We build lines in which one handling arm loads and unloads a row of machine tools. We need a six-axis industrial arm on a covered floor track, which serves as its seventh axis.

1. Volume: 60 complete units a year.
2. Payload is 165 kg at a reach of 2,655 mm, from the base's turning axis to the wrist centre. The load's centre of gravity may lie 300 mm beyond the tool face.
3. The track gives at least 8 m of travel at 0.8 m/s or more. Every arm axis turns at 100°/s or more. Travel and base swing get up to these speeds within a second.
4. Machines stand on both sides and at the ends, so no direction round the base may be out of reach.
5. With the carriage standing, the arm returns to a position within 0.1 mm.
6. Tools mount to ISO 9409-1-125-6-M10.
7. The track stands on a strip of concrete 12.5 m by 2.0 m that is up to 10 mm out of level.
8. The hall entrance takes fabricated pieces up to 2 m long. The crane lifts 1,500 kg.
9. It works two shifts a day. Chips and coolant fall along the run, so the track's running surfaces need cover from above. Nobody will lubricate them by hand every day.
10. The supply is 220 V. The control cabinet is separate and stands beside the track.
11. No axis may drop or drift when power fails. An overrun of the travel must cut all drives and then be caught mechanically.
12. The travel drive must come out for exchange with the arm in place.
13. We have sheet-metal, welding, machining, coating and assembly shops. Outside, we use foundries, forges, moulders, extruders, gear and spring makers, heat treaters, electronics firms and the usual component dealers.

**Design reasoning**

**1. Reach and load set the arm's proportions**

The shoulder axis stands 312 mm out from the base axis. The lower arm is 1,075 mm long and leans forward 76°. The forearm is 1,280 mm long and sits 225 mm above the elbow axis. Reach is 312 + 1,075 sin 76° + √(1,280² + 225²) = 2,655 mm.

The tool face is 215 mm from the wrist centre. At full stretch the load hangs 2.86 m ahead of the shoulder and gives 165 × 9.81 × 2.86 = 4,630 N m. With the arm's own weight I estimate 9,330 N m.

**2. Springs carry half of the shoulder's load**

A 30 N m motor on a 201:1 reducer gives 30 × 201 × 0.8 = 4,800 N m. Without help the shoulder would need a 58 N m motor, and a reducer beyond this one's 7,000 N m. So a spring can pulls on a pin 200 mm behind the shoulder axis.

Four nested springs give about 62 N/mm together and 10.8 to 22.6 kN over 191 mm. At full forward lean they return 22.6 kN × 0.197 m = 4,450 N m. By estimate the worst pose leaves the drive 4,980 N m. One spring of this force would need thicker wire and a longer can.

**3. The wrist motors stay at the elbow**

Three 9 kg motors at the wrist would sit about 1.16 m further out and add 27 × 9.81 × 1.16 = 307 N m to an elbow that is already full. They stand behind the forearm instead and drive three concentric shafts through it. Bevel gears carry two of the motions round the wrist.

- The forearm and wrist head are aluminium A356, to save weight ahead of the elbow.
- The innermost shaft is 22 mm thick over a 968 mm span. It whirls near 2,900 rpm and runs at up to 2,300 rpm.
- The wrist axes are coupled, and the controller must compensate for it.

**4. The base turns past a full circle**

The base swings ±185°. A fixed stop would block part of that circle. A pin under the turret therefore pushes a sliding dog to the end of its slot, and stops the turn at 187° each way.

The motor stands off centre and drives a hollow reducer through a gear pair, so the cables can rise through a 98 mm bore. Their twist spreads over 630 mm of harness between two ties.

**5. A rack moves the carriage**

A 63 mm ball screw with 9 m between bearings would whirl below 220 rpm, even with both ends clamped. With a 40 mm lead that is 0.15 m/s, so the screw loses. A helical module 4 rack has no such limit.

The pinion's pitch radius is 50.9 mm. A 9.6 N m motor through 16:1 gives 9.6 × 16 × 0.8 / 0.0509 = 2.4 kN, and 1.0 m/s at 3,000 rpm. A screw pushes the gearbox plate toward the rack and sets 0.05 mm of backlash.

**6. The bed comes in six lengths**

Travel is 9,000 mm. Carriage, strikers, buffers with posts, and running gaps add 910 + 20 + 660 + 120 mm. That makes 10,710 mm, or six sections of 1,785 mm.

- Each section has two 120 × 200 × 8 box beams, with feet at most 892.5 mm apart. A load of 22 kN at mid-span bends a beam about 0.06 mm.
- At the floor's highest spot the chain tray's feet touch the floor. Elsewhere jack screws raise the bed by up to 24 mm, and the tray's feet are packed up.
- Rack and master rail lie against the two sides of one milled ridge, so they stay parallel. The carriage sets the other rail.

**7. The carriage straddles the cover**

Six size 45 blocks run on rails 800 mm apart. With the arm stretched along the track I estimate an 11.4 kN m tipping moment. An end block then takes 11.4 / (2 × 0.69) + 2.8 = 11 kN. With the arm on the diagonal it is about 13 kN, against a rating of 77.6 kN.

The 850 mm cover passes between the saddles and the deck, so it can stay fixed and needs no bellows. Its lengths leave a 2 mm gap at each joint, through which chips would fall on the rails, so a 50 mm strip is glued over each.

The rack lies outside this cover, where the drive can be reached. A shroud at the pinion alone would leave the rest of the rack open to chips, so a bent cover on the bed reaches over the teeth, to 1 mm past their tips. Oil dripped on the rack from above would land on this cover. It drips on the pinion's teeth instead, and the pinion carries it to the rack. With the hood, the gearbox plate's four screws and the mesh screw's bar off, the drive moves out by 12 mm, clear of the rack's cover, and motor, gearbox and pinion lift out through a window in the deck.

**8. Overrun, power failure and cables**

- A switch trips within 20 mm past the stroke and opens two stop channels. Polyurethane buffers stand 40 mm and 80 mm past the ends. They meet 1,735 kg at 1 m/s, or 870 J for each pair.
- Every motor has a spring-applied brake.
- The energy chain lies in a tray beside the bed. At the far end 4.7 m of its upper run has no support and will sag. Before release the chain's maker must confirm this for the cables' weight, or the run needs a support.
- Arm motors run on 400 V from a transformer in the cabinet, and the track motor on 220 V.

**9. What each axis needs and has (rated / peak)**

- Track: 1,735 kg × 0.8 m/s² = 1.4 kN; has 2.4 / 6 kN.
- Base: the load's inertia is 165 × 3.17² = 1,660 kg m², and the links add about 1,200 (estimate). At 1.75 rad/s² that asks 5,000 N m; has 3,140 / 7,850.
- Shoulder: 4,980 N m held (estimate); has 4,800 / 12,000.
- Elbow: about 3,720 N m with the load at the tool face (estimate), and 490 more at 300 mm beyond it; has 3,720 / 9,300.
- Forearm roll and wrist bend: 165 × 9.81 × 0.515 = 834 N m, plus about 40 for the head; have 980 and 1,000.
- Tool axis: its 680 N m holds the load 0.42 m off centre.

**Making, at 60 a year**

- Base, turret, arm links, can and wrist castings: sand casting with cores. This volume pays for patterns but not for dies. Shapes get draft, and 4 mm of stock on most machined faces.
- Bed: sawn and cut S235, welded, then milled on its rail seats, so that welding distortion is cut away.
- Deck, saddles and side members: plasma-cut plate with milled seats.
- Covers, guards and brackets: laser-cut sheet, mostly bent.
- Gears: 16MnCr5, hobbed and case-hardened, with ground bores.
- Shafts and pins: turned 42CrMo4.
- Bought: motors, reducers, rails, rack, bearings, bevel gears, chain, buffers and oil pump.

**Assembly and service**

1. Level, dowel and bolt the bed sections. Fit rails, rack, the rack's covers and blocks.
2. Fit saddles and drive, and set the mesh. Add side members, covers, joint strips and deck, then the track motor.
3. Add end stops, switch, pump, tray and chain.
4. Join base and turret, and lower them onto two pins in the deck.
5. Add the shoulder reducer, lower arm and preloaded balancer. A press closes the can, and a spacer holds its rod out until the pin is in.
6. Build forearm and wrist on the bench, then mount elbow, forearm and wrist motors.
7. Lay the harness and fill the gear rooms through their nipples.

**Check against the brief**

- Volume: the processes suit 60 a year, but the shops' hours for each unit are still to be worked out.
- Reach: met, 2,655 mm.
- Payload: missed for continuous holding at full stretch with the load 300 mm out. The shoulder is 4% and the elbow about 13% over rated torque, both well under peak. Before release shoulder and elbow need motors of 1.15 × 4,980 / (201 × 0.8) = 36 N m at rest and at least 100 × 201 / 6 = 3,350 rpm, and the elbow a 185:1 reducer rated for 1.15 × (3,720 + 490) = 4,840 N m, where the 15% is for the estimates and a heavier elbow. Castings, wires and socket pins must suit them, and until then such poses must be brief.
- Travel and speed: met, 9.0 m at 1.0 m/s. The slowest arm axis makes 115°/s.
- Acceleration: met by calculation, with peak torque at the base.
- All-round reach: met, 370° of swing.
- Return within 0.1 mm: to be tested.
- Tool face: met, six M10 on a 125 mm circle round an 80 mm recess.
- Floor: met, 10.94 × 1.72 m, with 24 mm of levelling upward from the highest spot.
- Entrance and crane: met, 1,785 mm sections and a 1,090 kg arm. The whole weighs about 4,250 kg.
- Cover: met from above, for rails and rack and at the joints between covers. The overhang is only 2.5 mm at the rails and 1 mm at the rack. Slanting chips can pass it, so a trial must show whether the covers need to be wider.
- Lubrication: the pump oils all six blocks and the rack. Whether its 0.7 l tank goes without daily filling must be worked out from the metered doses, and the refill interval tested.
- Two shifts a day: not shown. Motor heating and the life of reducers, rails and springs depend on the buyer's work cycle, and must be calculated from it.
- Supply: met in voltage, with the cabinet's transformer. The motors add up to 27 kW, so the buyer must say what current the supply gives.
- Power failure: every motor has a brake; its hold in the worst pose is to be tested.
- Overrun: the switch trips at least 20 mm, or 20 ms at 1 m/s, before the nearer buffers. The contactors' drop-out time must be compared with this, and the switch cams moved inward if it is longer. The buffers' energy is to be tested.
- Drive exchange: met, the drive's 148 × 250 mm plate passes the deck's 182 × 270 mm window.

The changes that the payload needs before release are not in the model yet: it still has the present shoulder and elbow motors and elbow reducer, with the parts that suit them.

design.py (build123d, millimetres) builds the pieces and their assembly, and ends with product, the parts list, where each made piece names the folder of its shop programs. Part 1 of 6:

FILE: design.py
"""Six-axis arm, 165 kg at 2,655 mm, on a covered rack-driven floor track."""

import math
from collections import namedtuple
from functools import cache

from build123d import *


# An outline is a list of corners (u, v) or (u, v, r): r over 0 rounds the corner, r under 0 chamfers it.
# A turned profile is an outline in (diameter, length).
Bolts = namedtuple("Bolts", "size length grip spots head", defaults=["ISO4762"])
Drilled = namedtuple("Drilled", "at out d depth tap thread flat", defaults=[0, 0, False])
Seat = namedtuple("Seat", "face d height inner fit", defaults=[0, False])
Flat = namedtuple("Flat", "face width length height")
Servo = namedtuple("Servo", "square flange length pilot circle screw shaft stub key end_thread cover cap_d cap_h power_at encoder_at")
Reducer = namedtuple("Reducer", "d flange spigot_d spigot carrier_d length input_d bore ratio case output shoulder", defaults=[5])
Gear = namedtuple("Gear", "module teeth bore hub_d start end length key recess thin helix", defaults=[None, 0, 0.08, 0])  # thin: what the teeth lack, times the module
Key = namedtuple("Key", "width height depth")
Bevel = namedtuple("Bevel", "module teeth mate face bore hub_d front back key keyway")
Bearing = namedtuple("Bearing", "bore d width")
Circlip = namedtuple("Circlip", "t lug width hole groove gap sprung", defaults=[0])  # lug: its height across the ring; width: opposite the gap; gap: between the lugs, fitted; sprung: into the groove's floor


def ring(circle, count, phase=0.5):
    """Spots evenly spaced on a bolt circle."""
    return [polar(circle / 2, 360 * (k + phase) / count) for k in range(count)]


def polar(r, angle):
    return r * math.cos(math.radians(angle)), r * math.sin(math.radians(angle))


def grid(us, vs):
    return [(u, v) for u in us for v in vs]


def rect(u0, u1, v0, v1, r=0):
    return [(u0, v0, r), (u1, v0, r), (u1, v1, r), (u0, v1, r)]


def square(side, r=0):
    return rect(-side / 2, side / 2, -side / 2, side / 2, r)


def mirrored(half):
    """A whole outline from its half at u over 0."""
    return [*half, *[(-u, *rest) for u, *rest in reversed(half)]]


# ---------------------------------------------------------------- standards
PITCH = {3: 0.5, 4: 0.7, 5: 0.8, 6: 1, 8: 1.25, 10: 1.5, 12: 1.75, 16: 2, 20: 2.5, 24: 3}
TAP_DRILL = {3: 2.5, 4: 3.3, 5: 4.2, 6: 5, 8: 6.8, 10: 8.5, 12: 10.2, 16: 14, 20: 17.5, 24: 21}
CLEARANCE = {3: 3.4, 4: 4.5, 5: 5.5, 6: 6.6, 8: 9, 10: 11, 12: 13.5, 16: 17.5, 20: 22}  # ISO 273 medium
CAP_HEAD = {3: (5.5, 2.5), 4: (7, 3), 5: (8.5, 4), 6: (10, 5), 8: (13, 6), 10: (16, 8), 12: (18, 10), 16: (24, 14), 20: (30, 17)}  # ISO 4762
BUTTON_HEAD = {6: (10.5, 3.3, 4)}  # ISO 7380
HEXAGON = {6: (10, 5.2, 4), 8: (13, 6.8, 5.3), 10: (16, 8.4, 6.4), 12: (18, 10.8, 7.5), 16: (24, 14.8, 10), 20: (30, 18, 12.5), 24: (36, 21.5, 15)}  # across flats, ISO 4032 nut, ISO 4017 head
KEY5, KEY6, KEY10, KEY12 = Key(5, 5, 3), Key(6, 6, 3.5), Key(10, 8, 5), Key(12, 8, 5)  # DIN 6885
KEY_LENGTH, LONG_KEY_LENGTH = 12, 25
B3002, B6012, B6208, B6304 = Bearing(15, 32, 13), Bearing(60, 95, 18), Bearing(40, 80, 18), Bearing(20, 52, 15)
B6808, B6902, B6913 = Bearing(40, 52, 7), Bearing(15, 28, 7), Bearing(65, 90, 13)
SET_SCREW = Bolts(5, 6, 6, [(0, 0)], "ISO4026")
CLIP52, CLIP95, CLIP_PLAY = Circlip(2, 6.7, 4.7, 2.5, 55, 7.6), Circlip(3, 8.8, 8.1, 3.5, 98.5, 16, 0.2), 0.15  # DIN 472
GREASE_NIPPLE_D = 6  # thread, major diameter
GREASE_NIPPLE_DEEP = 5.5  # length of the thread
GREASE_NIPPLE_AF = 7  # hexagon, across flats
GREASE_NIPPLE_BODY = 3  # height of the hexagon
GREASE_NIPPLE_ANGLE = 0  # the head's lean from the thread's axis
GREASE_NIPPLE_Z = 3  # height at which the head's axis leaves the thread's
GREASE_NIPPLE_OUT = 0  # along the head's axis to its foot
GREASE_NIPPLE_HEAD = 6.5  # diameter of the head's bead, which the coupler grips
PLUG = Bolts(6, 6, -0.5, [(0, 0)], "ISO4026")  # comes out while a gear room is greased
O_RING_CORD = 2.5
DRAFT = 1.5
STOCK = 4  # left on castings where they are machined
PILOT = 4  # depth of the recess that centres a reducer's output
LEAD_IN = 1
EDGE_BREAK = 0.3  # on the cut edges that a hand meets
TIGHT = 0.02  # interference of a pressed hub
SNUG = 0.011  # interference of a bearing in its housing, of a small shaft, and of the k6 shaft of a motor or gearbox
SLIP = 0.01  # play of a bearing ring that slides in its bore
HUB_SLIP = 0.03  # the same, before a hub is shrunk over that bore and narrows it
PLAY = 0.05
CUTTER_R = 10.5  # corners of milled flats

# ---------------------------------------------------------------- axes
MOUNT_Z = 500
J2_OUT, J2_UP = 312, 670
LOWER_ARM = 1075
FOREARM_UP, FOREARM = 225, 1280
FLANGE_OUT = 215
STROKE = 9000  # the buffers stand 40 and 80 beyond its ends

# ---------------------------------------------------------------- bought drives
MAIN_SERVO = Servo(174, 18, 165, 114.3, 200, 12, 32, 43, KEY10, 8, 26, 105, 38, 142, 208)
TRACK_SERVO = MAIN_SERVO._replace(length=205, stub=55, power_at=36, encoder_at=248)
WRIST_SERVO = Servo(114, 12, 170, 95, 130, 8, 19, 30, KEY6, 6, 38, 66, 22, 140, 189)
SERVO_SHOULDER = 5
END_THREADS = {6: 16, 8: 19, 12: 28}  # DIN 332 D: depth of the thread in a shaft's end
PINION_RECESS = 11  # an end screw and its washer, sunk in the pinion, clamp it to the shaft's shoulder
J1_REDUCER = Reducer(420, 83, 350, 8, 340, 91, 168, 130, 41, Bolts(12, 90, 68, ring(388, 16)), Bolts(16, 55, 31, ring(280, 12)))
J2_REDUCER = Reducer(380, 66, 315, 55, 305, 75, 56, 20, 201, Bolts(12, 70, 50, ring(350, 16)), Bolts(16, 60, 36, ring(200, 12)))
J3_REDUCER = Reducer(290, 33, 230, 70, 222, 40, 56, 20, 185, Bolts(12, 40, 20, ring(264, 16)), Bolts(12, 90, 70, ring(186, 18)))
J4_REDUCER = Reducer(250, 45, 190, 8, 170, 64, 80, 48, 61, Bolts(10, 65, 45, ring(228, 12)), Bolts(10, 70, 55, ring(136, 9)))  # its output screws pass through the carrier from behind
END_CAP_D, END_CAP_T = 22, 7  # shuts the centre bore of the J5 and J6 reducers, through which an anvil backs the input while its bevel wheel is pressed on
WRIST_REDUCER = Reducer(208, 23, 160, 28, 150, 52, 24, END_CAP_D, 51, Bolts(8, 35, 23, ring(188, 12)), Bolts(10, 25, 10, ring(120, 12)), -15)
J6_REDUCER = Reducer(189, 22, 146, 30, 140, 42, 24, END_CAP_D, 41, Bolts(8, 40, 22, ring(172, 12)), Bolts(8, 25, 9, ring(104, 12)), -25)
GEARBOX_SQUARE, GEARBOX_FLANGE, GEARBOX_D, GEARBOX_PILOT, GEARBOX_LENGTH, GEARBOX_RATIO = 142, 15, 138, 130, 242, 16

# ---------------------------------------------------------------- bed
TRACK_X, BED_START = -40, -870
RAIL_PITCH = 105  # size 45 profile rail
SECTION, SECTIONS = 17 * RAIL_PITCH, 6
BED_LENGTH = SECTION * SECTIONS
GAUGE = 800
PAD_T, PAD_OUTLINE = 12, rect(-60, 60, -80, 80, 8)
SLEEPER_Z, SLEEPER_T, SLEEPER_OUTLINE = 30, 20, rect(-655, 655, -70, 70, 12)
SLEEPER_YS = (130, 130 + SECTION / 2)
FOOT_X, JACK_Y, ANCHOR_Y, ANCHOR_HEIGHT, JACK_LENGTH = 608, -32, 35, 110, 80
BEAM_W, BEAM_H, BEAM_WALL = 120, 200, 8
BEAM_Z = SLEEPER_Z + SLEEPER_T
SEAT_T, RAIL_SEAT_W, RACK_SEAT_W = 18, 100, 150
RIDGE_H, SEAT_STOCK = 5, 2  # the rack and the master rail are pushed against the two sides of a milled ridge; the other rail is set by the carriage
SEAT_Z = BEAM_Z + BEAM_H + SEAT_T
COVER_Z, COVER_W, COVER_SKIRT, COVER_T, COVER_GAP = 417, 850, 35, 3, 2
RISER_W, RISER_H = 600, COVER_Z - BEAM_Z  # the part of ribs and splice plates that carries the cover
SPLICE_T = 20
SPLICE_OUTLINE = mirrored([((GAUGE + BEAM_W) / 2, 0), ((GAUGE + BEAM_W) / 2, BEAM_H), (RISER_W / 2, BEAM_H, 15), (RISER_W / 2, RISER_H, 10)])
BULKHEAD_WINDOW = rect(-220, 220, 60, 300, 40)
RIB_T, RIB_FLANGE = 6, 56
RIB_OUTLINE = mirrored([((GAUGE - BEAM_W) / 2, 0), ((GAUGE - BEAM_W) / 2, 180), (RISER_W / 2, 220), (RISER_W / 2, RISER_H)])
GUSSET_T, GUSSET_OUTLINE = 10, [(0, 0), (105, 0), (105, 20), (20, 170), (0, 170)]
END_T, END_OUTLINE = 20, rect(-465, 465, 20, 490, 20)
BUFFER_D, BUFFER_H, BUFFER_STUD, BUFFER_SPOTS = 80, 120, 30, grid((-371, 371), (348,))
POST_L, POST_STUD = 210, Bolts(12, 60, 37, BUFFER_SPOTS, "ISO4026")
CAM_T, CAM_REACH, CAM_Z, CAM_L, CAM_PAST = 6, 108, 170, 250, 115
CAM_OUTLINE = mirrored([(CAM_L / 2, -3), (CAM_L / 2, 36), (CAM_L / 2 - 35, 55, 10)])  # keeps the switch's roller lifted from 20 past the stroke until the buffers are spent
RAIL_H = 38
RAIL_OUTLINE = mirrored([(22.5, 0, -1), (22.5, 13), (16, 19), (16, 24), (22.5, 30), (22.5, 34), (19, 38)])
BLOCK_W, BLOCK_BODY, BLOCK_L, BLOCK_H, BLOCK_GAP = 120, 86, 139, 60, 9.5  # size 45 flanged block
TRACK_PINION = Gear(4, 24, 40, 70, 26, 66, 66, KEY12, thin=0.05, helix=19.53)
END_RELIEF = 0.04  # times the module: helical teeth are eased at their ends, so that the sharp edges carry no load
TRACK_WASHER, TRACK_END_SCREW = Bearing(13, 52, 6), Bolts(12, 30, 6, [(0, 0)])  # take the thrust of the helix
RACK_SIDE, RACK_BACK, RACK_HOLE, RACK_HOLE_PITCH = 39, 474, 12, SECTION / 7
RAIL_BOLTS = Bolts(12, 35, 21, grid((0,), [RAIL_PITCH * (k + 0.5) for k in range(17)]))
RACK_BOLTS = Bolts(8, 45, 30, grid((0,), [RACK_HOLE_PITCH * (k + 0.5) for k in range(7)]))
COVER_BOLTS = Bolts(6, 12, COVER_T, grid((-250, 250), [y + 38 for y in SLEEPER_YS]), "ISO7380")
JOINT_STRIP_W, JOINT_STRIP_T, RACK_STRIP_T = 50, 2, 1  # glued over the gaps between covers
RACK_COVER_T, RACK_COVER_FOOT, RACK_COVER_Z, RACK_COVER_OUT = 2, 24, RACK_SIDE + 3, RACK_SIDE + 1  # runs between the pinion's teeth and the oil hoses
RACK_COVER_BOLTS = Bolts(6, 10, RACK_COVER_T, grid((13,), [SECTION * (k + 0.5) / 5 for k in range(5)]), "ISO7380")
SPLICE_BOLTS = Bolts(16, 60, 2 * SPLICE_T, grid((-280, 280), (48, 155)))
SPLICE_DOWEL, SPLICE_DOWEL_SPOTS = (12, 2 * SPLICE_T), grid((-280, 280), (101,))
RACK_DOWEL, RACK_DOWEL_IN, RACK_DOWEL_SPOTS = (8, 50), 15, grid((0,), (RACK_HOLE_PITCH, SECTION - RACK_HOLE_PITCH))
END_BOLTS = Bolts(16, 40, END_T, grid((-362, 362), (40, 147)))
END_TOP_BOLTS = Bolts(8, 35, END_T, grid((-237, 237), (339,)))
END_SIDE_BOLTS = Bolts(12, 35, END_T, grid((-440, 440), (103,)))

# ---------------------------------------------------------------- chain and tray
CHAIN_X, CHAIN_W, CHAIN_H, CHAIN_R, CHAIN_BEND_Y = -885, 204, 70, 225, -455
CHAIN_SIDE, CHAIN_LID = 16, 7
CHAIN_LATCHES = [(78, 40, 5), (78, 58, 5), (92, 82, 9)]  # across, along and size of the notches that open a lid
CHAIN_LINKS = (49, 7, 2)
CHAIN_PITCH = 2 * CHAIN_R * math.sin(math.pi / 2 / CHAIN_LINKS[1])
CHAIN_END, CHAIN_COMB = 80, 16
CHAIN_BOLTS = Bolts(6, 16, CHAIN_LID, grid((-68, 68), (35,)))
TRAY_FOOT_T, TRAY_FOOT_W, TRAY_FOOT_SPAN = 4, 80, 430
TRAY_Z, TRAY_T, TRAY_W, TRAY_H, TRAY_START = BEAM_Z + TRAY_FOOT_T, 3, 262, 80, -1060
TRAY_BOLTS = Bolts(6, 16, TRAY_T, grid((-112, 112), [BED_START + y - TRAY_START for y in SLEEPER_YS]), "ISO7380")
TRAY_FOOT_BOLTS = Bolts(8, 20, TRAY_FOOT_T, grid((203,), (-22, 22)))

# ---------------------------------------------------------------- carriage
SKIM = 1  # depth of the milled seats in plate
DECK_Z, DECK_T = MOUNT_Z + SKIM, 30
DECK_LEFT, DECK_RIGHT, DECK_NEAR, DECK_FAR = -755, 445, -490, 420
CARRIAGE_Y, CARRIAGE_L = (DECK_NEAR + DECK_FAR) / 2, DECK_FAR - DECK_NEAR
BLOCK_YS = (-345, 0, 345)
SADDLE_T, SADDLE_IN, SADDLE_OUT = 30 - SKIM, 65, 85  # from the rail's middle
BLOCK_SEAT = 4  # its outer wall is the shoulder that lines the blocks up
SADDLE_Z = SEAT_Z + BLOCK_H - BLOCK_SEAT
SIDE_W, SIDE_OUT = 50, 60
SIDE_H = DECK_Z - DECK_T + SKIM - SADDLE_Z - SADDLE_T
ARCH_W, ARCH_H = 110, 65  # room for a key on the outer block screws
DRIVE_Y = 35
SLIDE_T, SLIDE_OUTLINE = 11.5, rect(-72, 76, -125, 125, 6)  # carries the gearbox, and is pushed toward the rack to set the mesh
SLIDE_WASHER, SLIDE_TRAVEL, MESH_IN = Bearing(13, 24, 2.5), 8, 0.2  # set so far inside the pitch line, the pinion has 0.05 of backlash
SLIDE_BOLTS = Bolts(12, 40, SLIDE_T + SLIDE_WASHER.width, grid((-45, 45), (-105, 105)))
GEARBOX_BOLTS = Bolts(10, 25, SLIDE_T, ring(165, 4))
DRIVE_WINDOW, DRIVE_EAR_OUT = rect(-71, 80, -73, 73, 8), 104  # the pinion comes out of mesh and up through it
MESH_BAR, MESH_BAR_X, MESH_SCREW_Z = (20, 130, 20), 92, 8
MESH_BAR_BOLTS = Bolts(8, 35, MESH_BAR[2], grid((0,), (-50, 50)))
MESH_SCREW = Bolts(8, 40, 40, [(0, 0)], "ISO4017")
STRIKER_T, STRIKER_OUTLINE = 10, rect(-BUFFER_D / 2, BUFFER_D / 2, -28, 44, 6)
STRIKER_BOLTS = Bolts(6, 20, STRIKER_T, grid((-24, 24), (0,)), "ISO7380")
SHROUD_T, SHROUD_W, SHROUD_REACH, SHROUD_DROP = 2, 180, 138, 95
SHROUD_BOLTS = Bolts(6, 10, SHROUD_T, grid((-30, 30), (0,)), "ISO7380")
BLOCK_BOLTS = Bolts(12, 30, 12, grid((-50, 50), (-40, 40)))
SIDE_BOLTS = Bolts(16, 120, 96, grid((0,), (-240, -105, 105, 240)))
DECK_BOLTS = Bolts(16, 50, DECK_T - SKIM - 4, grid((0,), (-430, -300, -170, 300, 430)))
DECK_SPARE_HOLES, DECK_EDGE_BOLT = [(386, -465), (386, -431), (420, -431)], Bolts(8, 16, 0, [(0, 0)], "ISO4017")  # spare threads, and a spare earth point
HOOD_W, HOOD_L, HOOD_H, HOOD_T, HOOD_FOOT = 198, 316, 407, 2, 30
HOOD_WINDOW, HOOD_WINDOW_Z, HOOD_SLOT = 108, 333, rect(-50, 50, 108, 158, 3)
HOOD_BOLTS = Bolts(8, 16, HOOD_T, grid((-65, 65), (-18,)))
GUARD_W, GUARD_H, GUARD_T, GUARD_Y, GUARD_FOOT, GUARD_LIP = 616, 249, 4, -435, 32, 26
GUARD_SIDE = [(0, 0), (0, GUARD_H), (-258, GUARD_H), (-258, 122, 4), (-48, 122, 3), (-48, 0)]
GUARD_BOLTS = Bolts(8, 16, GUARD_T, grid((-GUARD_W / 2 - 20, GUARD_W / 2 + 20), (-24,)))
BRACKET_T = 6
CHAIN_BRACKET_OUTLINE = [(-110, -70, 8), (235, -70, 8), (235, -10, 8), (110, 90, 8), (-110, 90, 8)]
CHAIN_BRACKET_BOLTS = Bolts(10, 25, BRACKET_T, grid((165, 212), (-45,)))
SWITCH_X, SWITCH_Y, SWITCH_Z = TRACK_X - (GAUGE + BEAM_W) / 2 - CAM_REACH, -430, 292
SWITCH_BODY, SWITCH_ROLLER, SWITCH_LEVER = (42, 40, 74), 20, 62
SWITCH_BOLTS = Bolts(5, 50, SWITCH_BODY[0], grid((-15, 15), (7, 67)))  # EN 50041
HANGER_W, HANGER_DROP, HANGER_FOOT = 112, 236, 62
HANGER_BOLTS = Bolts(10, 45, DECK_T, grid((-21, 21), (42,)))
SHIELD_X, SHIELD_W, SHIELD_DROP = -708, 86, 202
PUMP_X, PUMP_Y, PUMP_T, PUMP_FOOT = -725, 236, 8, 62
PUMP_BRACKET_OUTLINE = [(-28, 0), (55, 0), (55, 308, 5), (-66, 308, 5), (-66, 270), (-28, 200)]
PUMP_BODY, PUMP_TANK = (-52, 55, 0, 110, 60, 300), (-42, 55, 5, 105, 300, 380)
PUMP_BOLTS = Bolts(8, 20, PUMP_T, [(-40, 284), (40, 284), (-12, 76), (40, 76)])
PUMP_FOOT_BOLTS = Bolts(8, 20, PUMP_T, grid((-10, 38), (42,)))
MANIFOLD, MANIFOLD_PORTS, MANIFOLD_SPOTS = (22, 78, 26), (-33, -11, 11, 33), [(-735, 25), (-365, 330)]
MANIFOLD_INLET, MANIFOLD_INLET_Z = 12, 14  # the second main port, across from the pipe's
MANIFOLD_BOLTS = Bolts(5, 35, MANIFOLD[2], grid((0,), (-22, 22)))
PIPE_D, PIPE_Z, PIPE_R, PIPE_Y, PIPE_IN = 6, 3.5, 18, -185, 8
OIL_SPOT = (40, 30)  # from the pinion's axis: over its teeth, but out of their way once the drive is drawn out
RACK_PIPE_D, RACK_PIPE_IN, RACK_PIPE_DROP, RACK_PIPE_L, RACK_PIPE_R = 5, 10, 11, 120, 10

# ---------------------------------------------------------------- base and J1
TURRET_Z = 312
BASE_H = TURRET_Z - J1_REDUCER.length + PILOT
BASE_SIDE, BASE_FOOT, BASE_RIM = 610, 36, 55
BASE_CONE = [(0, 0), (540, 0), (540, BASE_FOOT - 1), (500, 50, 20), (424, 170, 60), (418, BASE_H + STOCK, 5), (0, BASE_H + STOCK)]
BASE_ROOM = [(0, -STOCK), (480, -STOCK), (470, 44), (392, 165, 30), (388, 186, 12), (102, 186), (102, BASE_H + STOCK), (0, BASE_H + STOCK)]
BASE_RIB = [(190, 20), (315, 20), (315, 40), (205, 195), (190, 195)]
BOX_W, BOX_H, BOX_BACK = 490, 205, 466
BOX_OUTLINE = mirrored([(-150, -120, 20), (-150, -283, 16), (-BOX_W / 2 - 3, -283, 20), (-BOX_W / 2 - 3, -BOX_BACK - 30, 20)])
BOX_ROOM, BOX_NECK = rect(-223, 223, 30, 180, 16), rect(-128, 128, 30, 180, 16)
BASE_BOLTS = Bolts(20, 60, BASE_FOOT - 2, [*grid((-252, 252), (-185, 185)), *grid((-185, 185), (-252, 252))])
DOWEL_D, DOWEL_L, DOWEL_SPOTS = 10, 40, [(-262, -130), (262, 130)]  # a round pin places the base, and a diamond pin clocks it
DIAMOND_LAND, DIAMOND_W = 1.5, 8  # its lands stand square to the line of the pins, and let their distance differ by 0.15
DIAMOND_COLLAR_D, DIAMOND_COLLAR_T = 14, 2
DIAMOND_RECESS_D, DIAMOND_RECESS_DEPTH = 16, 2.2  # in the deck; the base covers it and keeps the collar in
PANEL_T, PANEL_OUTLINE = 4, rect(-240, 240, 8, 202, 8)
PANEL_BOLTS = Bolts(6, 16, PANEL_T, grid((-200, 0, 200), (18, 192)))
POWER_SOCKET, POWER_SPOT = (35, 82), (-100, 90)  # cut-out of a size 16B bulkhead housing
SIGNAL_SOCKET, SIGNAL_SPOT = 20, (-35, 60)  # cut-out of an M23 socket with a 28 flange
SPARE_SOCKET, SPARE_SPOTS = (24, 57.5), grid((162, 205), (80,))  # cut-out of a size 10A bulkhead housing
BATTERY_BOX, BATTERY_SPOT = (76, 72, 130), (15, 136)
BATTERY_CUT_OUT = [side + 1 for side in BATTERY_BOX[:2]]  # under the box's flange
SOCKET_BOLTS = Bolts(4, 10, 5, grid((-16, 16), (-51.5, 51.5)))
SPARE_BOLTS = Bolts(3, 8, 4, grid((-8.75, 8.75), (-35, 35)))
SIGNAL_BOLTS = Bolts(3, 8, 3, grid((-11.3, 11.3), (-11.3, 11.3)))
BATTERY_BOLTS = Bolts(4, 10, 5, grid((-48, 48), (0,)))
EARTH_BOLT, EARTH_WASHER, EARTH_SPOT = Bolts(6, 12, 1.7, [(0, 0)]), Bearing(6.4, 11, 0.7), (-178, 78)
PANEL_PLUGS = Bolts(10, 12, 0, grid((50, 68), (38,)))  # blank the ports of the tool's air lines
BOARD, BOARD_T, BOARD_SPOT, STANDOFF = (84, 120), 1.6, (-172, 105), 16
BOARD_BOLTS = Bolts(3, 8, BOARD_T, grid((-36, 36), (-54, 0, 54)))
TUBE_D, TUBE_BORE, TUBE_Z = 110, 98.3, 190  # from 4 inch pipe
TUBE_PROFILE = [(TUBE_BORE, 0, -2), (TUBE_D - 3 * PLAY, 0, -1), (TUBE_D - 3 * PLAY, 31), (114.3, 31), (114.3, 160), (TUBE_D, 160), (TUBE_D, 200, -1.5), (TUBE_BORE, 200, -2)]
TUBE_SEAL = Bearing(TUBE_D, 130, 12)
CENTRE_GEAR, J1_PINION = Gear(3, 82, 124, 0, 0, 25, 25, recess=200, thin=0.02), Gear(3, 22, 32, 52, 22, 50, 50, KEY10, 42, 0.02)
J1_WASHER, J1_END_SCREW = Bearing(9, 40, 4), Bolts(8, 20, 4, [(0, 0)])
CENTRE_GEAR_Z = 12
CENTRE_GEAR_BOLTS = Bolts(8, 30, 16, ring(148, 8))
# A pin under the turret pushes a dog to the end of its slot, and so stops J1 at 187 degrees each way.
J1_STOP_R, DOG_Z, DOG_TRAVEL = 275, BOX_H + 2, 78
DOG_D, DOG_COLLAR, DOG_COLLAR_T = 40, 52, 10
DOG = [(0, 0), (DOG_COLLAR, 0, -1), (DOG_COLLAR, DOG_COLLAR_T, -0.5), (DOG_D, DOG_COLLAR_T), (DOG_D, 58, -2), (0, 58)]
DOG_GUIDE = (250, 104, 25)
DOG_GUIDE_BOLTS = Bolts(12, 35, 12, grid((-90, 0, 90), (-38, 38)))
J1_STOP_D, J1_STOP_IN = 50, 42
J1_STOP_PIN = [(0, 75), (J1_STOP_D, 75, -2), (J1_STOP_D, 8, 2), (92, 8, -1), (92, 0), (J1_STOP_D - PLAY, 0), (J1_STOP_D - PLAY, -J1_STOP_IN, -1.5), (0, -J1_STOP_IN)]
J1_STOP_BOLTS = Bolts(8, 25, 8, ring(72, 4))

# ---------------------------------------------------------------- turret and J2
SHOULDER_Z = J2_UP - TURRET_Z
TABLE_T, J1_PAD_Z = 52, 66
TABLE_D = 552
TABLE_OUTLINE = [(-352, -162, 14), (60, -162, 14), (165, 150, 60), (150, 420, 30), (-30, 420, 30), (-120, 290, 80), (-352, 255, 14)]
TABLE_LUG = rect(150, 330, -165, -50, 12)
J1_GEAR_ROOM = [(0, -STOCK), (342, -STOCK), (342, 4), (276, 4), (272, 40, 3), (120, 40), (120, J1_PAD_Z + STOCK), (0, J1_PAD_Z + STOCK)]
CHEEK_X, J2_MOTOR_X = 5, 115
CHEEK_PROFILE = [(0, CHEEK_X - STOCK), (396, CHEEK_X - STOCK, 4), (392, 55, 14), (340, 82, 20), (240, 92), (0, 92)]
CHEEK_FOOT = [(100, 40), (405, 40), (410, 110, 60), (490, 290), (125, 400), (116, 140, 80)]
CHEEK_BOX, CHEEK_BOX_YS = [(20, 40), (146, 40), (88, 266), (20, 266)], (124, 400)  # the cheek's foot is a closed box that spreads to the table
CHEEK_ROOM, CHEEK_WALL = [(29, 56, 10), (121, 56, 10), (73, 245, 10), (29, 245, 10)], 20
CHEEK_CORE_HOLE = rect(54, 104, 290, 366, 20)
TABLE_POCKET, TABLE_SOLID = [(448, -STOCK), (524, -STOCK), (520, 24, 6), (452, 24, 6)], rect(-110, 190, 120, 300)  # the table is solid under the cheek
POCKET_MOUTH = (-228, 128)  # blunts the edge where the pocket runs into the left ear
LEFT_EAR_ROOM = [(-STOCK, -331, -228, -140, 200), (30, -330, -228, -139, 190), (50, -330, -192, -139, 118), (100, -329, -206, -138, 106), (150, -328, -268, -138, 58), (205, -327, -300, -140, 5)]
J2_STOPS = (-60.5, 77)  # where the pads meet, just outside the range
J2_LUG, J2_LUG_W, J2_STOP_R, J2_STOP_X, J2_PAD = 21, 60, 226, -50, (50, 50, 25)  # the arm's lug has a pad on each side
J2_LUG_ROOT = -128  # the inner face of the pad that backs the lug
J2_FACE = J2_LUG_W / 2 + J2_PAD[2]
J2_FINGER = [(J2_FACE, 196, 4), (J2_FACE + 100, 140, 4), (J2_FACE + 30, 254, 10), (J2_FACE, 254, 3)]  # a buttress whose face meets the pad squarely
J2_FINGER_ROOT = [(J2_FACE, 160), (J2_FACE + 75, 112), *J2_FINGER[1:]]
CAN_X, TRUNNION_Y, TRUNNION_Z, EAR_GAP, EAR_T, EAR_D = -145, -190, 328, 312, 34, 120
LEFT_EAR = [(40, -349, -168, -159, 150), (110, -347, -184, -159, 130), (160, -346, -256, -161, 80), (230, -345, -294, -168, -5), (280, -344, -303, -222, -85), (335, -343, -304, -246, -134)]  # z, x from, x to, y from, y to
RIGHT_EAR = [(40, 78, 118, -232, -130), (170, 72, 114, -232, -134), (310, 52, 97, -232, -140)]
LIFT_HOLES = [(220, 25), (175, 25), (-15, 25), (-60, 25)]  # y, z on the table's left flank
CABLE_GUARD_T = 3
TABLE_GUARD_OUTLINE = [(-16, 22, 4), (18, 22, 4), (18, 77, 6), (65, 91, 4), (65, 131, 4), (24, 131, 6), (-16, 102, 6)]
TABLE_GUARD_BOLTS = Bolts(10, 20, CABLE_GUARD_T, grid((0,), (38, 78)))
SHOULDER_GUARD, SHOULDER_GUARD_FOOT = (64, 108, 48, 148), (50, 32)  # back leaf, outer leaf, their foot and their top
SHOULDER_GUARD_BOLTS = Bolts(6, 12, CABLE_GUARD_T, grid((18, 39), (9,)))

# ---------------------------------------------------------------- lower arm
HUB_X, HEAD_X = CHEEK_X - J2_REDUCER.length, -185
HEAD_R, ARM_EDGE, ARM_PARTING, ARM_WALL = 150, 14, -218, 13
ARM_ROWS = [  # z, x from, x to, y from, y to
    (-174, -250, -86, -50, 22), (-166, -250, -86, -90, 56), (-140, -250, -86, -145, 105), (-90, -250, -86, -205, 150), (-15, -252, -86, -254, 174), (60, -258, -86, -238, 166),
    (150, -284, -90, -170, 140), (250, -320, -95, -101, 122), (340, -323, -104, -99, 114), (460, -322, -119, -99, 108), (685, -305, -164, -94, 96), (850, -296, -169, -96, 96),
    (930, -293, -169, -112, 112), (1010, -290, -170, -137, 137),
    *[(LOWER_ARM + polar(HEAD_R, a)[1], -288, -172 - a / 10, -polar(HEAD_R, a)[0], polar(HEAD_R, a)[0]) for a in (0, 15, 30, 45, 60, 72, 82)]]
ARM_HOLLOW = (50, 1000)
HEAD_WALL_X, HEAD_WALL_Z, HEAD_WALL_TAPER = HEAD_X + PILOT - ARM_WALL, 813, 110  # the inner wall thickens behind the stop lug and the reducer's seat
HUB_RECESS, HEAD_RECESS = 240, 224
HEAD_GROOVE = [(236, -20), (272, -20), (270, 46, 6), (238, 46, 6)]
CRANK, ROD_SLOT = 200, 60
ROD_SLOT_OUTLINE = [(-300, -200), (-70, -200), (-84, -118, 20), (-138, -55, 30), (-138, 138, 10), (-300, 138)]
ROD_PIN_D, ROD_PIN_X = 40, -258
DRAIN = Bolts(10, 12, 0, [(0, 0)])
ARM_CLAMPS = [(-325, 195), (-305, 925)]  # x of the pad, z
DUCT_X, DUCT_Z, DUCT_L, DUCT_INSIDE, DUCT_T = -325, 572, 240, 30, 2
DUCT_BOLTS = Bolts(6, 12, DUCT_T, grid((-38, 38), (-100, 100)))
ARM_GUARD, ARM_GUARD_ZS = [(96, 0), (58, 0), (58, 70), (-20, 70)], (-60, 40)  # from the upper clamp's seat
ARM_GUARD_BOLTS = Bolts(8, 16, CABLE_GUARD_T, grid((-82,), (-15, 15)))
ARM_SPARE_HOLES = [(-324, 330), (-302, 764), (-297, 867)]  # x, z of the threads for the user's own hoses
J3_STOPS = (-80, 234)  # where the pads meet, just outside the range
J3_FINGER_W, J3_FINGER_ANGLE, J3_PAD_ANGLE = 40, 90 - sum(J3_STOPS) / 2, 180 - (J3_STOPS[1] - J3_STOPS[0]) / 2
J3_LUG_XS, J3_LUG_FOOT, J3_LUG_FLANK = (-175, -108), (24, LOWER_ARM - 262, 4), 46  # its flanks lie behind the pads
J3_STOP_R, STOP_PAD = 180, (36, 40, 25)  # the arm's lug has a pad on each flank, which the elbow's finger meets squarely
STOP_BOLTS = Bolts(8, 25, 10, [(0, 0)])

# ---------------------------------------------------------------- balancer, along its axis from the trunnions
CAN_D, CAN_BORE, CAN_REAR, CAN_FRONT = 272, 244, -268, 165
CAN_PROFILE = [(0, CAN_REAR - STOCK), (168, CAN_REAR - STOCK), (171, CAN_REAR + 3), (CAN_D, CAN_REAR + 6, 32), (CAN_D, 105, 20), (286, 122, 10), (286, CAN_FRONT + STOCK), (0, CAN_FRONT + STOCK)]
CAN_ROOM = [(0, CAN_REAR - STOCK), (100, CAN_REAR - STOCK), (100, CAN_REAR + 20), (CAN_BORE, CAN_REAR + 22, 16), (CAN_BORE, CAN_FRONT + STOCK), (0, CAN_FRONT + STOCK)]
TRUNNION_D, TRUNNION_BUSH = 50, Bearing(50, 55, 20)
TRUNNION_PIN = [(0, 8), (92, 8, -1), (92, 0), (TRUNNION_D - PLAY, 0), (TRUNNION_D - PLAY, -EAR_T - 20, -1.5), (0, -EAR_T - 20)]
TRUNNION_BOLTS = Bolts(8, 25, 8, ring(72, 6))
# The springs are of hardened 51CrV4, wound right and left by turns, ground flat, shot-peened and preset: they bear 900 MPa, and see 760 at most.
# Each is centred by a step of the piston and a recess of the lid.
SPRINGS = {"outer": (20, 232, 6.5, 180), "middle": (16, 182, 8.5, 180), "inner": (13, 140, 11.5, 170), "core": (10, 104, 15.5, 155)}  # wire, outside, active coils, preload
SPRING_L, SPRING_STEP = 405, 5
PISTON_AT, PISTON_T, PISTON_D = -240, 12, 232
SPRING_SEATS = [PISTON_T + k * SPRING_STEP for k in range(len(SPRINGS) + 1)]
PISTON_STEPS = [corner for (wire, outside, *_), z in zip(SPRINGS.values(), SPRING_SEATS) for corner in ((outside - 2 * wire - 2, z), (outside - 2 * wire - 2, z + SPRING_STEP, -1))]
PISTON_PROFILE = [(24.5, 0, -0.5), (PISTON_D, 0, -4), (PISTON_D, PISTON_T, -1), *PISTON_STEPS, (24.5, SPRING_SEATS[-1], -0.5)]
LID_SEATS = [-5, *(PISTON_AT + z + SPRING_L - CAN_FRONT for z in SPRING_SEATS[:-1])]
LID_STEPS = [corner for (_, outside, *_), mouth, floor in zip(SPRINGS.values(), LID_SEATS, LID_SEATS[1:]) for corner in ((outside + 2, mouth, -1), (outside + 2, floor))]
LID_T, LID_BOSS, LID_SPIGOT = 30, 60, 250
ROD_D, ROD_BUSH, EYE_BUSH = 40, Bearing(40, 44, 30), Bearing(ROD_PIN_D, 44, 50)
GUIDE_D, GUIDE_BORE, GUIDE_SPIGOT, GUIDE_IN, GUIDE_OUT = 75, 43, 60, 195, LID_BOSS - LID_SEATS[-1]  # a bush at each end guides the rod, and its outside the core spring
GUIDE_PROFILE = [(GUIDE_BORE, ROD_BUSH.width - GUIDE_IN), (ROD_BUSH.d, ROD_BUSH.width - GUIDE_IN), (ROD_BUSH.d, -GUIDE_IN, -0.5), (GUIDE_D, -GUIDE_IN, -4), (GUIDE_D, 0), (GUIDE_SPIGOT + 3 * TIGHT, 0),
                 (GUIDE_SPIGOT + 3 * TIGHT, GUIDE_OUT, -1), (ROD_BUSH.d, GUIDE_OUT, -0.5), (ROD_BUSH.d, GUIDE_OUT - ROD_BUSH.width), (GUIDE_BORE, GUIDE_OUT - ROD_BUSH.width)]
LID_PROFILE = [(GUIDE_SPIGOT, LID_SEATS[-1], -1), *LID_STEPS[::-1], (LID_SPIGOT - PLAY, LID_SEATS[0], -1), (LID_SPIGOT - PLAY, 0), (284, 0), (284, 14, -1), (250, 14), (250, LID_T, -4),
               (84, LID_BOSS - 8), (84, LID_BOSS, -2), (GUIDE_SPIGOT, LID_BOSS, -0.5)]
LID_BOLTS = Bolts(8, 30, 14, ring(266, 12))
CAN_COVER = [(0, 0), (168, 0), (168, 10, -3), (0, 10)]
CAN_COVER_BOLTS = Bolts(6, 16, 4, ring(128, 2, 0))
EYE_D, EYE_W, EYE_NECK, EYE_SHANK = 84, 50, 72, 50
ROD_PIN = [(0, 8), (80, 8, -1), (80, 0), (ROD_PIN_D - PLAY, 0), (ROD_PIN_D - PLAY, -168, -1.5), (0, -168)]
ROD_PIN_BOLTS = Bolts(8, 25, 8, ring(62, 4))

# ---------------------------------------------------------------- elbow and forearm, y from the J3 axis
ELBOW_X = HEAD_X + J3_REDUCER.length
ELBOW_PARTING = -103
ELBOW_DRUM = [(0, ELBOW_X - STOCK), (302, ELBOW_X - STOCK), (305, ELBOW_PARTING), (304, ELBOW_PARTING + 6, 5), (264, -92, 8), (258, -58, 16), (0, -55)]
ELBOW_NECK = [(20, 104, 20), (20, -100, 20), (120, -85, 40), (262, 0, 12), (262, 205, 10), (215, 205, 30)]
ELBOW_RIB, ELBOW_RIB_ANGLES = [(-78, 85), (-6, 85), (-62, 134, 8), (-78, 134)], (112.5, 157.5, 202.5)
ELBOW_POCKET = [(98, -66, 10), (122, -60, 20), (240, 12, 10), (240, 84, 8), (208, 88, 8), (208, 180, 10), (98, 122, 10)]
WRIST_MOTOR_Y, GEARCASE_Y, GEAR_ROOM_D = 228, 310, 190
GEARCASE_OUTLINE = [(-122, -122, 118), (30, -122), (45, -143, 10), (169, -143, 16), (169, 110, 16), (60, 122, 100), (-122, 122, 80)]  # about the forearm's axis
GEAR_FACE, GEAR_STEP, FIRST_GEAR_Y = 14, 16, 244
WRIST_MOTOR_UP = 47
J6_PINION, J6_GEAR = Gear(2, 21, 19, 34, 11, 25, 25, KEY6), Gear(2, 32, 15, 0, 0, GEAR_FACE, GEAR_FACE, KEY5)
J5_PINION, J5_GEAR = Gear(2, 40, 19, 36, 27, 41, 41, KEY6, 28), Gear(2, 76, 40, 56, 0, GEAR_FACE, 15, KEY6)
J4_PINION, J4_GEAR = Gear(2, 44, 19, 36, 43, 57, 57, KEY6, 28), Gear(2, 89, 60, 74, 0, GEAR_FACE, 26, KEY6)
WRIST_WASHER = Bearing(6.6, 26, 4)
WRIST_END_SCREWS = {axis: Bolts(6, length, WRIST_WASHER.width, [(0, 0)]) for axis, length in (("J4", 35), ("J5", 20))}
J4_Y = 1010
FOREARM_SPIGOT = 17
FOREARM_PROFILE = [(0, -FOREARM_SPIGOT - STOCK), (198, -FOREARM_SPIGOT - STOCK), (198, -STOCK), (242, -STOCK), (242, 26, 3), (192, 27, 4), (186, 110, 200), (156, 260, 300), (152, 600, 40), (208, 660, 10), (208, 677, 3), (252, 678, 3), (252, J4_Y - GEARCASE_Y + STOCK), (0, J4_Y - GEARCASE_Y + STOCK)]
FOREARM_ROOM = [(0, -FOREARM_SPIGOT - STOCK), (86, -FOREARM_SPIGOT - STOCK), (86, 22), (160, 26, 10), (156, 110), (128, 260), (124, 604), (182, 666), (182, J4_Y - GEARCASE_Y + STOCK), (0, J4_Y - GEARCASE_Y + STOCK)]
FOREARM_BOLTS = Bolts(10, 40, 23, ring(218, 12))

# ---------------------------------------------------------------- wrist, from its centre
WRIST_BACK = J4_Y + J4_REDUCER.length - FOREARM
J5_X, J6_DROP = 72, 155
NECK_BEARING_Y, NECK_FLANGE = -104, 20
WRIST_NECK = [(0, WRIST_BACK - PILOT - STOCK), (186, WRIST_BACK - PILOT - STOCK), (186, WRIST_BACK + NECK_FLANGE - 1, 3), (96, WRIST_BACK + NECK_FLANGE, 12), (96, -15), (0, -15)]
WRIST_DRUM = [(0, -98), (74, -98), (76, -58, 20), (110, -30, 20), (110, 10, 8), (176, 32, 8), (177, 50, 3), (206, 51, 3), (206, J5_X + STOCK), (0, J5_X + STOCK)]
WRIST_CHAMBER = [(0, -98), (45, -98), (45, -39), (66, -39, 3), (88, -22, 10), (88, 14, 6), (110, 24, 6), (112, 47), (152, 47), (152, J5_X + STOCK), (0, J5_X + STOCK)]
NECK_BORE = 74
NECK_END_PLAY, NECK_SLEEVE_BAND = 0.15, 0.04  # with the sleeve's length held so closely, the housing always seats on the J4 reducer first
MITRE = Bevel(2.5, 20, 20, 10, 15, 28, 20, 42, KEY5, 24)
BEVEL_PINION, BEVEL_WHEEL = Bevel(3, 22, 33, 13, 40, 54, 42, 75, KEY6, 16), Bevel(3, 33, 22, 13, 15, 40, 32, 57, KEY5, 26)
J6_BEVEL_PINION, J6_BEVEL_WHEEL = Bevel(2, 20, 30, 10, 15, 30, 23, MITRE.back, KEY5, 20), Bevel(2, 30, 20, 10, 15, 32, 19, 36, KEY5, 18)
CROSS_GEAR, CROSS_PINION = (Gear(2, count, B6304.bore, 34, 9, 23, 23, KEY6) for count in (51, 43))
CROSS_DROP = CROSS_GEAR.module * (CROSS_GEAR.teeth + CROSS_PINION.teeth) / 2
CROSS_IN, CROSS_OUT, CLIP_DEPTH = 45, 94, 7  # the two ends of a cross shaft's bearing bore; a circlip in it takes the bevel gear's thrust
HEAD_IN, HEAD_OUT, HEAD_W = 79, 112, 132
HEAD_OUTLINE = mirrored([(HEAD_W / 2, 2 - J6_DROP, 12), (HEAD_W / 2, HEAD_W / 2, 40)])
HEAD_CONE = [(0, 95), (90, 95, 6), (90, 114, 3), (162, 114, 12), (164, 134, 3), (191, 135, 3), (191, J6_DROP + STOCK), (0, J6_DROP + STOCK)]
HEAD_ROOM = [(0, 104), (70, 104, 4), (72, 128), (138, 128), (138, J6_DROP + STOCK), (0, J6_DROP + STOCK)]
HEAD_BOSS = [(0, 6), (48, 6, 8), (68, 34, 20), (68, HEAD_IN + 2), (0, HEAD_IN + 2)]
HEAD_BOSS_ROOM = [(0, 14), (34, 16, 4), (46, 26, 6), (46, HEAD_OUT + STOCK), (0, HEAD_OUT + STOCK)]  # the bevel pinion passes through it on its shaft
GEAR_COVER_T = 4
GEAR_COVER_BOLTS = Bolts(6, 16, GEAR_COVER_T, [*grid((-47, 47), (47, -140)), *grid((-54, 54), (-52,))])
LINK_X, LINK_T = J5_X + WRIST_REDUCER.length - PILOT, 15 - SKIM
LINK_W, LINK_PAD, LINK_ROW = 184, (-150, -110), -130
LINK_BRIDGE = [(30, -66), (98, -LINK_W / 2, 20), (LINK_X + STOCK, -LINK_W / 2), (LINK_X + STOCK, LINK_W / 2), (98, LINK_W / 2, 20), (30, 66)]
LINK_OUTLINE, LINK_WINDOW = mirrored([(LINK_W / 2, LINK_PAD[0], 10), (84, 84, 80)]), 80
LINK_BOLTS = Bolts(12, 35, LINK_T, grid(range(-60, 61, 24), (LINK_ROW,)))
LINK_DOWEL, LINK_DOWEL_SPOTS = (12, 30), grid((-80, 80), (LINK_ROW,))  # they line the reducer up with the head bearing, and carry J5's torque
TOOL_FLANGE_T = FLANGE_OUT - J6_DROP - J6_REDUCER.length
TOOL_FLANGE = [(50, 0, -0.5), (J6_REDUCER.carrier_d, 0), (J6_REDUCER.carrier_d, -PILOT, -0.5), (160, -PILOT, -1), (160, TOOL_FLANGE_T, -1), (80, TOOL_FLANGE_T, -1), (80, TOOL_FLANGE_T - 8), (50, TOOL_FLANGE_T - 8)]  # ISO 9409-1-125-6-M10, recess 80 H7
TOOL_CIRCLE = 125

# ---------------------------------------------------------------- harness fittings
BUNDLE, DECK_BUNDLE, CLAMP_T, CLAMP_L, HAT_ANGLE = 28, 34, 2, 50, 72
CLAMP_BOLTS = Bolts(8, 16, CLAMP_T, grid((-36, 36), (0,)))
STAY_T, STAY_W, STAY_FOOT, STAY_H = 5, 50, 40, 120
STAY_BOLTS = Bolts(8, 16, STAY_T, grid((-13, 13), (26,)))
TIE_Z, TIE_SLOT = STAY_H - 25, rect(12.5, 17.5, -7, 7, 2)
TIE_MOUNT, TIE_MOUNT_H = 28, 6


# ================================================================ features
def facing(way, x=0, y=0, z=0):
    """The plane through a point that looks that way; upright planes have v upward."""
    normal, across = {"+X": ((1, 0, 0), (0, 1, 0)), "-X": ((-1, 0, 0), (0, -1, 0)), "+Y": ((0, 1, 0), (-1, 0, 0)),
                      "-Y": ((0, -1, 0), (1, 0, 0)), "+Z": ((0, 0, 1), (1, 0, 0)), "-Z": ((0, 0, -1), (1, 0, 0))}[way]
    return Plane((x, y, z), across, normal)


TOP, SIDE, FRONT, AHEAD = facing("+Z"), facing("+X"), facing("-Y"), facing("+Y")
CUT = Mode.SUBTRACT


def outline(corners):
    """The closed wire through corners that are sharp, rounded or chamfered."""
    points, runs = [Vector(c[0], c[1]) for c in corners], []
    for k, (point, corner) in enumerate(zip(points, corners)):
        r = corner[2] if len(corner) > 2 else 0
        back, on = ((points[n % len(points)] - point).normalized() for n in (k - 1, k + 1))
        half = math.radians(back.get_angle(on)) / 2
        reach = r / math.tan(half) if r > 0 else -r
        crown = [point + (back + on).normalized() * (r / math.sin(half) - r)] if r > 0 else []
        runs.append([point + back * reach, *crown, point + on * reach])
    edges = []
    for run, following in zip(runs, runs[1:] + runs[:1]):
        for stretch in (run, [run[-1], following[0]]):
            if (stretch[0] - stretch[-1]).length > 1e-6:
                edges.append(Edge.make_three_point_arc(*stretch) if len(stretch) == 3 else Edge.make_line(*stretch))
    return Wire(edges)


def prism(corners, start, end, plane=TOP, mode=Mode.ADD):
    extrude(plane.offset(start) * Face(outline(corners)), end - start, plane.z_dir, mode=mode)


def block(x0, x1, y0, y1, z0, z1, r=0, mode=Mode.ADD):
    prism(rect(x0, x1, y0, y1, r), z0, z1, mode=mode)


def rod(d, start, end, plane=TOP, mode=Mode.ADD, spots=((0, 0),)):
    discs = [plane.offset(start) * (Pos(*spot) * Face(Wire.make_circle(d / 2))) for spot in spots]
    extrude(discs, end - start, plane.z_dir, mode=mode)


def half_section(profile):
    return outline([(d / 2, *rest) for d, *rest in profile])


def turned(profile, plane=TOP, mode=Mode.ADD):
    revolve(plane * (Plane.XZ * Face(half_section(profile))), Axis(plane.origin, plane.z_dir), mode=mode)


def inset(corners, by):
    """An anticlockwise outline moved inward."""
    points, moved = [Vector(c[0], c[1]) for c in corners], []
    for k, (point, corner) in enumerate(zip(points, corners)):
        a, b = (point - points[k - 1]).normalized(), (points[(k + 1) % len(points)] - point).normalized()
        point += Vector(0, 0, 1).cross(a + b) * (by / (1 + a.dot(b)))
        r = corner[2] if len(corner) > 2 else 0
        moved.append((point.X, point.Y, r - math.copysign(1, a.cross(b).Z) * by if r > 0 else r))
    return moved


def drafted(corners, start, end, plane=TOP, edge=0, mode=Mode.ADD):
    """A cast boss or pocket: widest at start, with its far edge rounded."""
    with BuildPart() as boss:
        lean = abs(end - start) * math.tan(math.radians(DRAFT))
        loft([plane.offset(w) * Face(outline(c)) for w, c in ((start, corners), (end, inset(corners, lean)))], ruled=True)
        if edge:
            fillet(boss.faces().sort_by(Axis(plane.origin, plane.z_dir * (end - start)))[-1].edges(), edge)
    add(boss.part, mode=mode)

def even(rows, step):
    """Rows at even steps, on curves that pass through the given ones and never overshoot them."""
    gaps = [math.hypot(b[0] - a[0], max(abs(v - u) for u, v in zip(a[1:], b[1:]))) for a, b in zip(rows, rows[1:])]
    rates = [[(v - u) / h for u, v in zip(a, b)] for a, b, h in zip(rows, rows[1:], gaps)]
    slopes = [rates[0], *([2 * p * q / (p + q) if p * q > 0 else 0 for p, q in zip(a, b)] for a, b in zip(rates, rates[1:])), rates[-1]]
    out, count = [], round(sum(gaps) / step)
    for i in range(count + 1):
        s, k = i * sum(gaps) / count, 0
        while k < len(gaps) - 1 and s > gaps[k]:
            s, k = s - gaps[k], k + 1
        t, h = s / gaps[k], gaps[k]
        out.append([(1 + 2 * t) * (1 - t) ** 2 * a + t * (1 - t) ** 2 * h * p + t * t * (3 - 2 * t) * b + t * t * (t - 1) * h * q
                    for a, b, p, q in zip(rows[k], rows[k + 1], slopes[k], slopes[k + 1])])
    return out


def lofted(rows, edge, parting=None, mode=Mode.ADD):
    """A flowing body along z through rows (z, x0, x1, y0, y1); its flanks lean in from the parting at that x."""
    wires = []
    for z, x0, x1, y0, y1 in rows:
        corners = rect(x0, x1, y0, y1, edge)
        if parting is not None:
            a, b = (abs(x - parting) * math.tan(math.radians(2 * DRAFT)) for x in (x0, x1))
            corners = [(parting, y0), (x1, y0 + b, edge), (x1, y1 - b, edge), (parting, y1), (x0, y1 - a, edge), (x0, y0 + a, edge)]
        wires.append(Pos(0, 0, z) * outline(corners))
    add(Solid.make_loft(wires), mode=mode)


def bend_radius(t):
    return t if t < 6 else 1.5 * t


def folded(line, t, start, end, plane=FRONT):
    """Sheet of thickness t on the left of a line, with a true bend at each of its corners."""
    points, near, far = [Vector(*p) for p in line], [], []
    for k, point in enumerate(points):
        a = (points[max(k, 1)] - points[max(k, 1) - 1]).normalized()
        b = (points[k + 1] - point).normalized() if k + 1 < len(points) else a
        turn, other = a.cross(b).Z, point + Vector(0, 0, 1).cross(a + b) * (t / (1 + a.dot(b)))
        near.append((point.X, point.Y, bend_radius(t) + t * (turn > 0) if turn else 0))
        far.append((other.X, other.Y, bend_radius(t) + t * (turn < 0) if turn else 0))
    prism(near + far[::-1], start, end, plane)


def holes(face, spots, d, depth, flat=False):
    return [Drilled(face.from_local_coords(spot), face.z_dir, d, depth, flat=flat) for spot in spots]


def taps(face, spots, size, thread, through=False):
    depth = thread + 1 if through else thread + math.ceil(3 * PITCH[size])
    return [Drilled(face.from_local_coords(spot), face.z_dir, TAP_DRILL[size], depth, size, thread) for spot in spots]


def passing(bolts, face, sunk=0):
    """The holes in what a set of screws clamps onto face; sunk is the depth of counterbore or spot face."""
    bores = holes(face.offset(bolts.grip + sunk), bolts.spots, CAP_HEAD[bolts.size][0] + 2, sunk, flat=True) if sunk else []
    return bores + holes(face.offset(bolts.grip + sunk), bolts.spots, CLEARANCE[bolts.size], bolts.grip + sunk + 1)


def tapped(bolts, face, through=0):
    """The holes under face that a set of screws goes into."""
    return taps(face, bolts.spots, bolts.size, through or math.ceil(bolts.length - bolts.grip + 1.5 * PITCH[bolts.size]), bool(through))


def ports(seats, depth):
    """Passages for grease or oil, tapped at the mouth for a nipple, plug or fitting."""
    return [Drilled(seat.origin, seat.z_dir, TAP_DRILL[PLUG.size], depth, PLUG.size, PLUG.length + 2) for seat in seats]


@cache
def drill_shape(d, depth, tap, thread, flat):
    point = 0 if flat else d / 2 / math.tan(math.radians(59))
    mouth = [(tap, 0), (tap, -thread), (d, -thread)] if tap else [(d, 0)]
    return Solid.revolve(Plane.XZ * Face(half_section([(0, 0), *mouth, (d, -depth), (0, -depth - point)])), 360, Axis.Z)


def drill(list_of_holes):
    if list_of_holes:
        add([Plane(hole.at, z_dir=hole.out) * drill_shape(*hole[2:]) for hole in list_of_holes], mode=CUT, clean=False)


def machine(cuts):
    """Mills all away that stands over each seat or flat; a seat that fits gets its lead-in."""
    for cut in cuts:
        if isinstance(cut, Flat):
            prism(rect(-cut.width / 2, cut.width / 2, -cut.length / 2, cut.length / 2, CUTTER_R), 0, cut.height, cut.face, CUT)
            continue
        outer, inner = [(cut.d, cut.height)], [(cut.inner, cut.height)]
        if cut.fit and cut.inner:
            inner = [(cut.inner - 2 * LEAD_IN, cut.height), (cut.inner, cut.height - LEAD_IN)]
        elif cut.fit:
            outer = [(cut.d, cut.height - LEAD_IN), (cut.d + 2 * LEAD_IN, cut.height)]
        turned([(cut.inner, 0), (cut.d, 0), *outer, *inner], cut.face, CUT)


def pressed(seats, profile):
    """A shaft's profile with the seats of these diameters made tight."""
    return [(d + (TIGHT if d > 20 else SNUG) * (d in seats), *rest) for d, *rest in profile]


def keyway_top(bore, size):
    return bore / 2 + size.height - size.depth + 0.3


def keyway(bore, size, start, end):
    block(0, keyway_top(bore, size), -size.width / 2, size.width / 2, start, end, mode=CUT)


def key(d, size, middle, length=KEY_LENGTH, mode=Mode.ADD):
    """A round-ended key, or its seat, on the +x side of a shaft along z."""
    width, height, depth = size
    prism(rect(-width / 2, width / 2, middle - length / 2, middle + length / 2, width / 2), d / 2 - depth, d / 2 - depth + height, SIDE, mode)


def pitch_radius(gear):
    return gear.module * gear.teeth / 2 / math.cos(math.radians(gear.helix))


def flank(module, radius, teeth, thin=0.08, helix=0):
    """Radius and half angle of an involute tooth, from root to tip."""
    pressure = math.atan(math.tan(math.radians(20)) / math.cos(math.radians(helix)))
    base, root = radius * math.cos(pressure), radius - 1.25 * module
    half = math.pi / 2 / teeth - thin * module / 2 / radius + math.tan(pressure) - pressure
    radii = [root + 2.25 * module * k / 5 for k in range(6)]
    rolls = [math.acos(min(base / r, 1)) for r in radii]
    return [(r, half - math.tan(roll) + roll) for r, roll in zip(radii, rolls)]


def tooth_section(gear, thin):
    side, edges, step = flank(gear.module, pitch_radius(gear), gear.teeth, thin, gear.helix), [], 360 / gear.teeth
    for k in range(gear.teeth):
        up, down, following = ([Vector(*polar(r, n * step + sign * math.degrees(a))) for r, a in side] for n, sign in ((k, -1), (k, 1), (k + 1, -1)))
        edges += [Edge.make_spline(up), Edge.make_line(up[-1], down[-1]), Edge.make_spline(down[::-1]), Edge.make_line(down[0], following[0])]
    rim = Pos(0, 0, gear.start) * Face(Wire(edges))
    return rim.fillet_2d(0.5 * gear.module, [v for v in rim.vertices() if math.hypot(v.X, v.Y) < pitch_radius(gear)]) if gear.helix else rim


def teeth(gear):
    """The toothed rim, with a tooth on +x."""
    rim, width = tooth_section(gear, gear.thin), gear.end - gear.start
    if gear.helix:
        twist, relieved = math.degrees(width * math.tan(math.radians(gear.helix)) / pitch_radius(gear)), tooth_section(gear, gear.thin + END_RELIEF)
        add(Solid.make_loft([Pos(0, 0, width * k / 8) * Rot(0, 0, twist * (k / 8 - 0.5)) * (rim if k % 8 else relieved).outer_wire() for k in range(9)]))
    else:
        extrude(rim, width, (0, 0, 1))


def meshed(driver, driver_teeth, follower, follower_teeth):
    """The follower's plane, turned so that a gap of it meets a tooth of the driver."""
    span = follower.origin - driver.origin
    out, back = (span - driver.z_dir * span.dot(driver.z_dir)).normalized(), (follower.z_dir * span.dot(follower.z_dir) - span).normalized()
    phase = math.degrees(math.atan2(out.dot(driver.y_dir), out.dot(driver.x_dir)))
    sense = math.copysign(1, driver.z_dir.cross(out).dot(follower.z_dir.cross(back)))
    return Plane(follower.origin, back.rotate(Axis((0, 0, 0), follower.z_dir), sense * (180 - phase * driver_teeth) / follower_teeth), follower.z_dir)


def spun(plane, angle):
    return Plane(plane.location * Rot(0, 0, angle))


def behind(plane):
    return Plane(plane.origin, -plane.x_dir, -plane.z_dir)


def motor_bolts(servo):
    return Bolts(servo.screw, 40 if servo.screw == 12 else 25, servo.flange, ring(servo.circle, 4))


def case_seats(reducer, face, rim):
    """Face and centring bore for a reducer's case."""
    return [Seat(face, rim, STOCK + 1), Seat(face.offset(-reducer.spigot - 1), reducer.spigot_d, reducer.spigot + 1, fit=True)]


def output_seats(reducer, face, rim, height=STOCK + 1):
    """Face and centring recess for a reducer's output; face looks at the reducer."""
    return [Seat(face.offset(PILOT), rim, height), Seat(face, reducer.carrier_d, PILOT, fit=True)]


def motor_seats(servo, face):
    return [Flat(face, servo.square + 16, servo.square + 16, STOCK + 1), Seat(face.offset(-6), servo.pilot, 6, fit=True)]


# ================================================================ standard parts
def hexagon(across):
    return ring(across / math.cos(math.pi / 6), 6, 0)


@cache
def make_screw(standard, size, length):
    with BuildPart() as screw:
        shank = [(0, -length), (size, -length, -0.1 * min(size, 6)), (size, 0)]
        if standard == "ISO4017":
            turned([*shank, (0, 0)])
            prism(hexagon(HEXAGON[size][0]), 0, HEXAGON[size][2])
        elif standard == "ISO4026":
            turned([*shank, (0, 0)])
            prism(hexagon(size / 2), -0.4 * length, 0, mode=CUT)
        elif standard == "ISO7380":
            head, height, socket = BUTTON_HEAD[size]
            turned([*shank, (head, 0), (head, height, height - 0.5), (0, height)])
            prism(hexagon(socket), 0.4 * height, height, mode=CUT)
        else:
            head, socket = CAP_HEAD[size]
            turned([*shank, (head, 0), (head, size, -0.08 * size), (0, size)])
            prism(hexagon(socket), 0.45 * size, size, mode=CUT)
    return screw.part


def make_nut(size):
    with BuildPart() as nut:
        prism(hexagon(HEXAGON[size][0]), 0, HEXAGON[size][1])
        Hole(size / 2)
    return nut.part


def make_round(profile, list_of_holes=()):
    """A turned piece with its holes."""
    with BuildPart() as piece:
        turned(profile)
        drill(list_of_holes)
    return piece.part


def make_sleeve(bore, d, length, edge=0.3):
    return make_round(rect(bore, d, 0, length, -edge))


def ball_track(bearing, play=0):
    (bore, d, width), half = bearing, 0.12 * (bearing.d - bearing.bore) + play
    return rect((bore + d) / 2 - 2 * half, (bore + d) / 2 + 2 * half, width / 2 - half, width / 2 + half, -half / 2)


def ring_land(bearing):
    return bearing.bore + 0.36 * (bearing.d - bearing.bore)


def make_ball_cage(bearing):
    return make_round(ball_track(bearing))
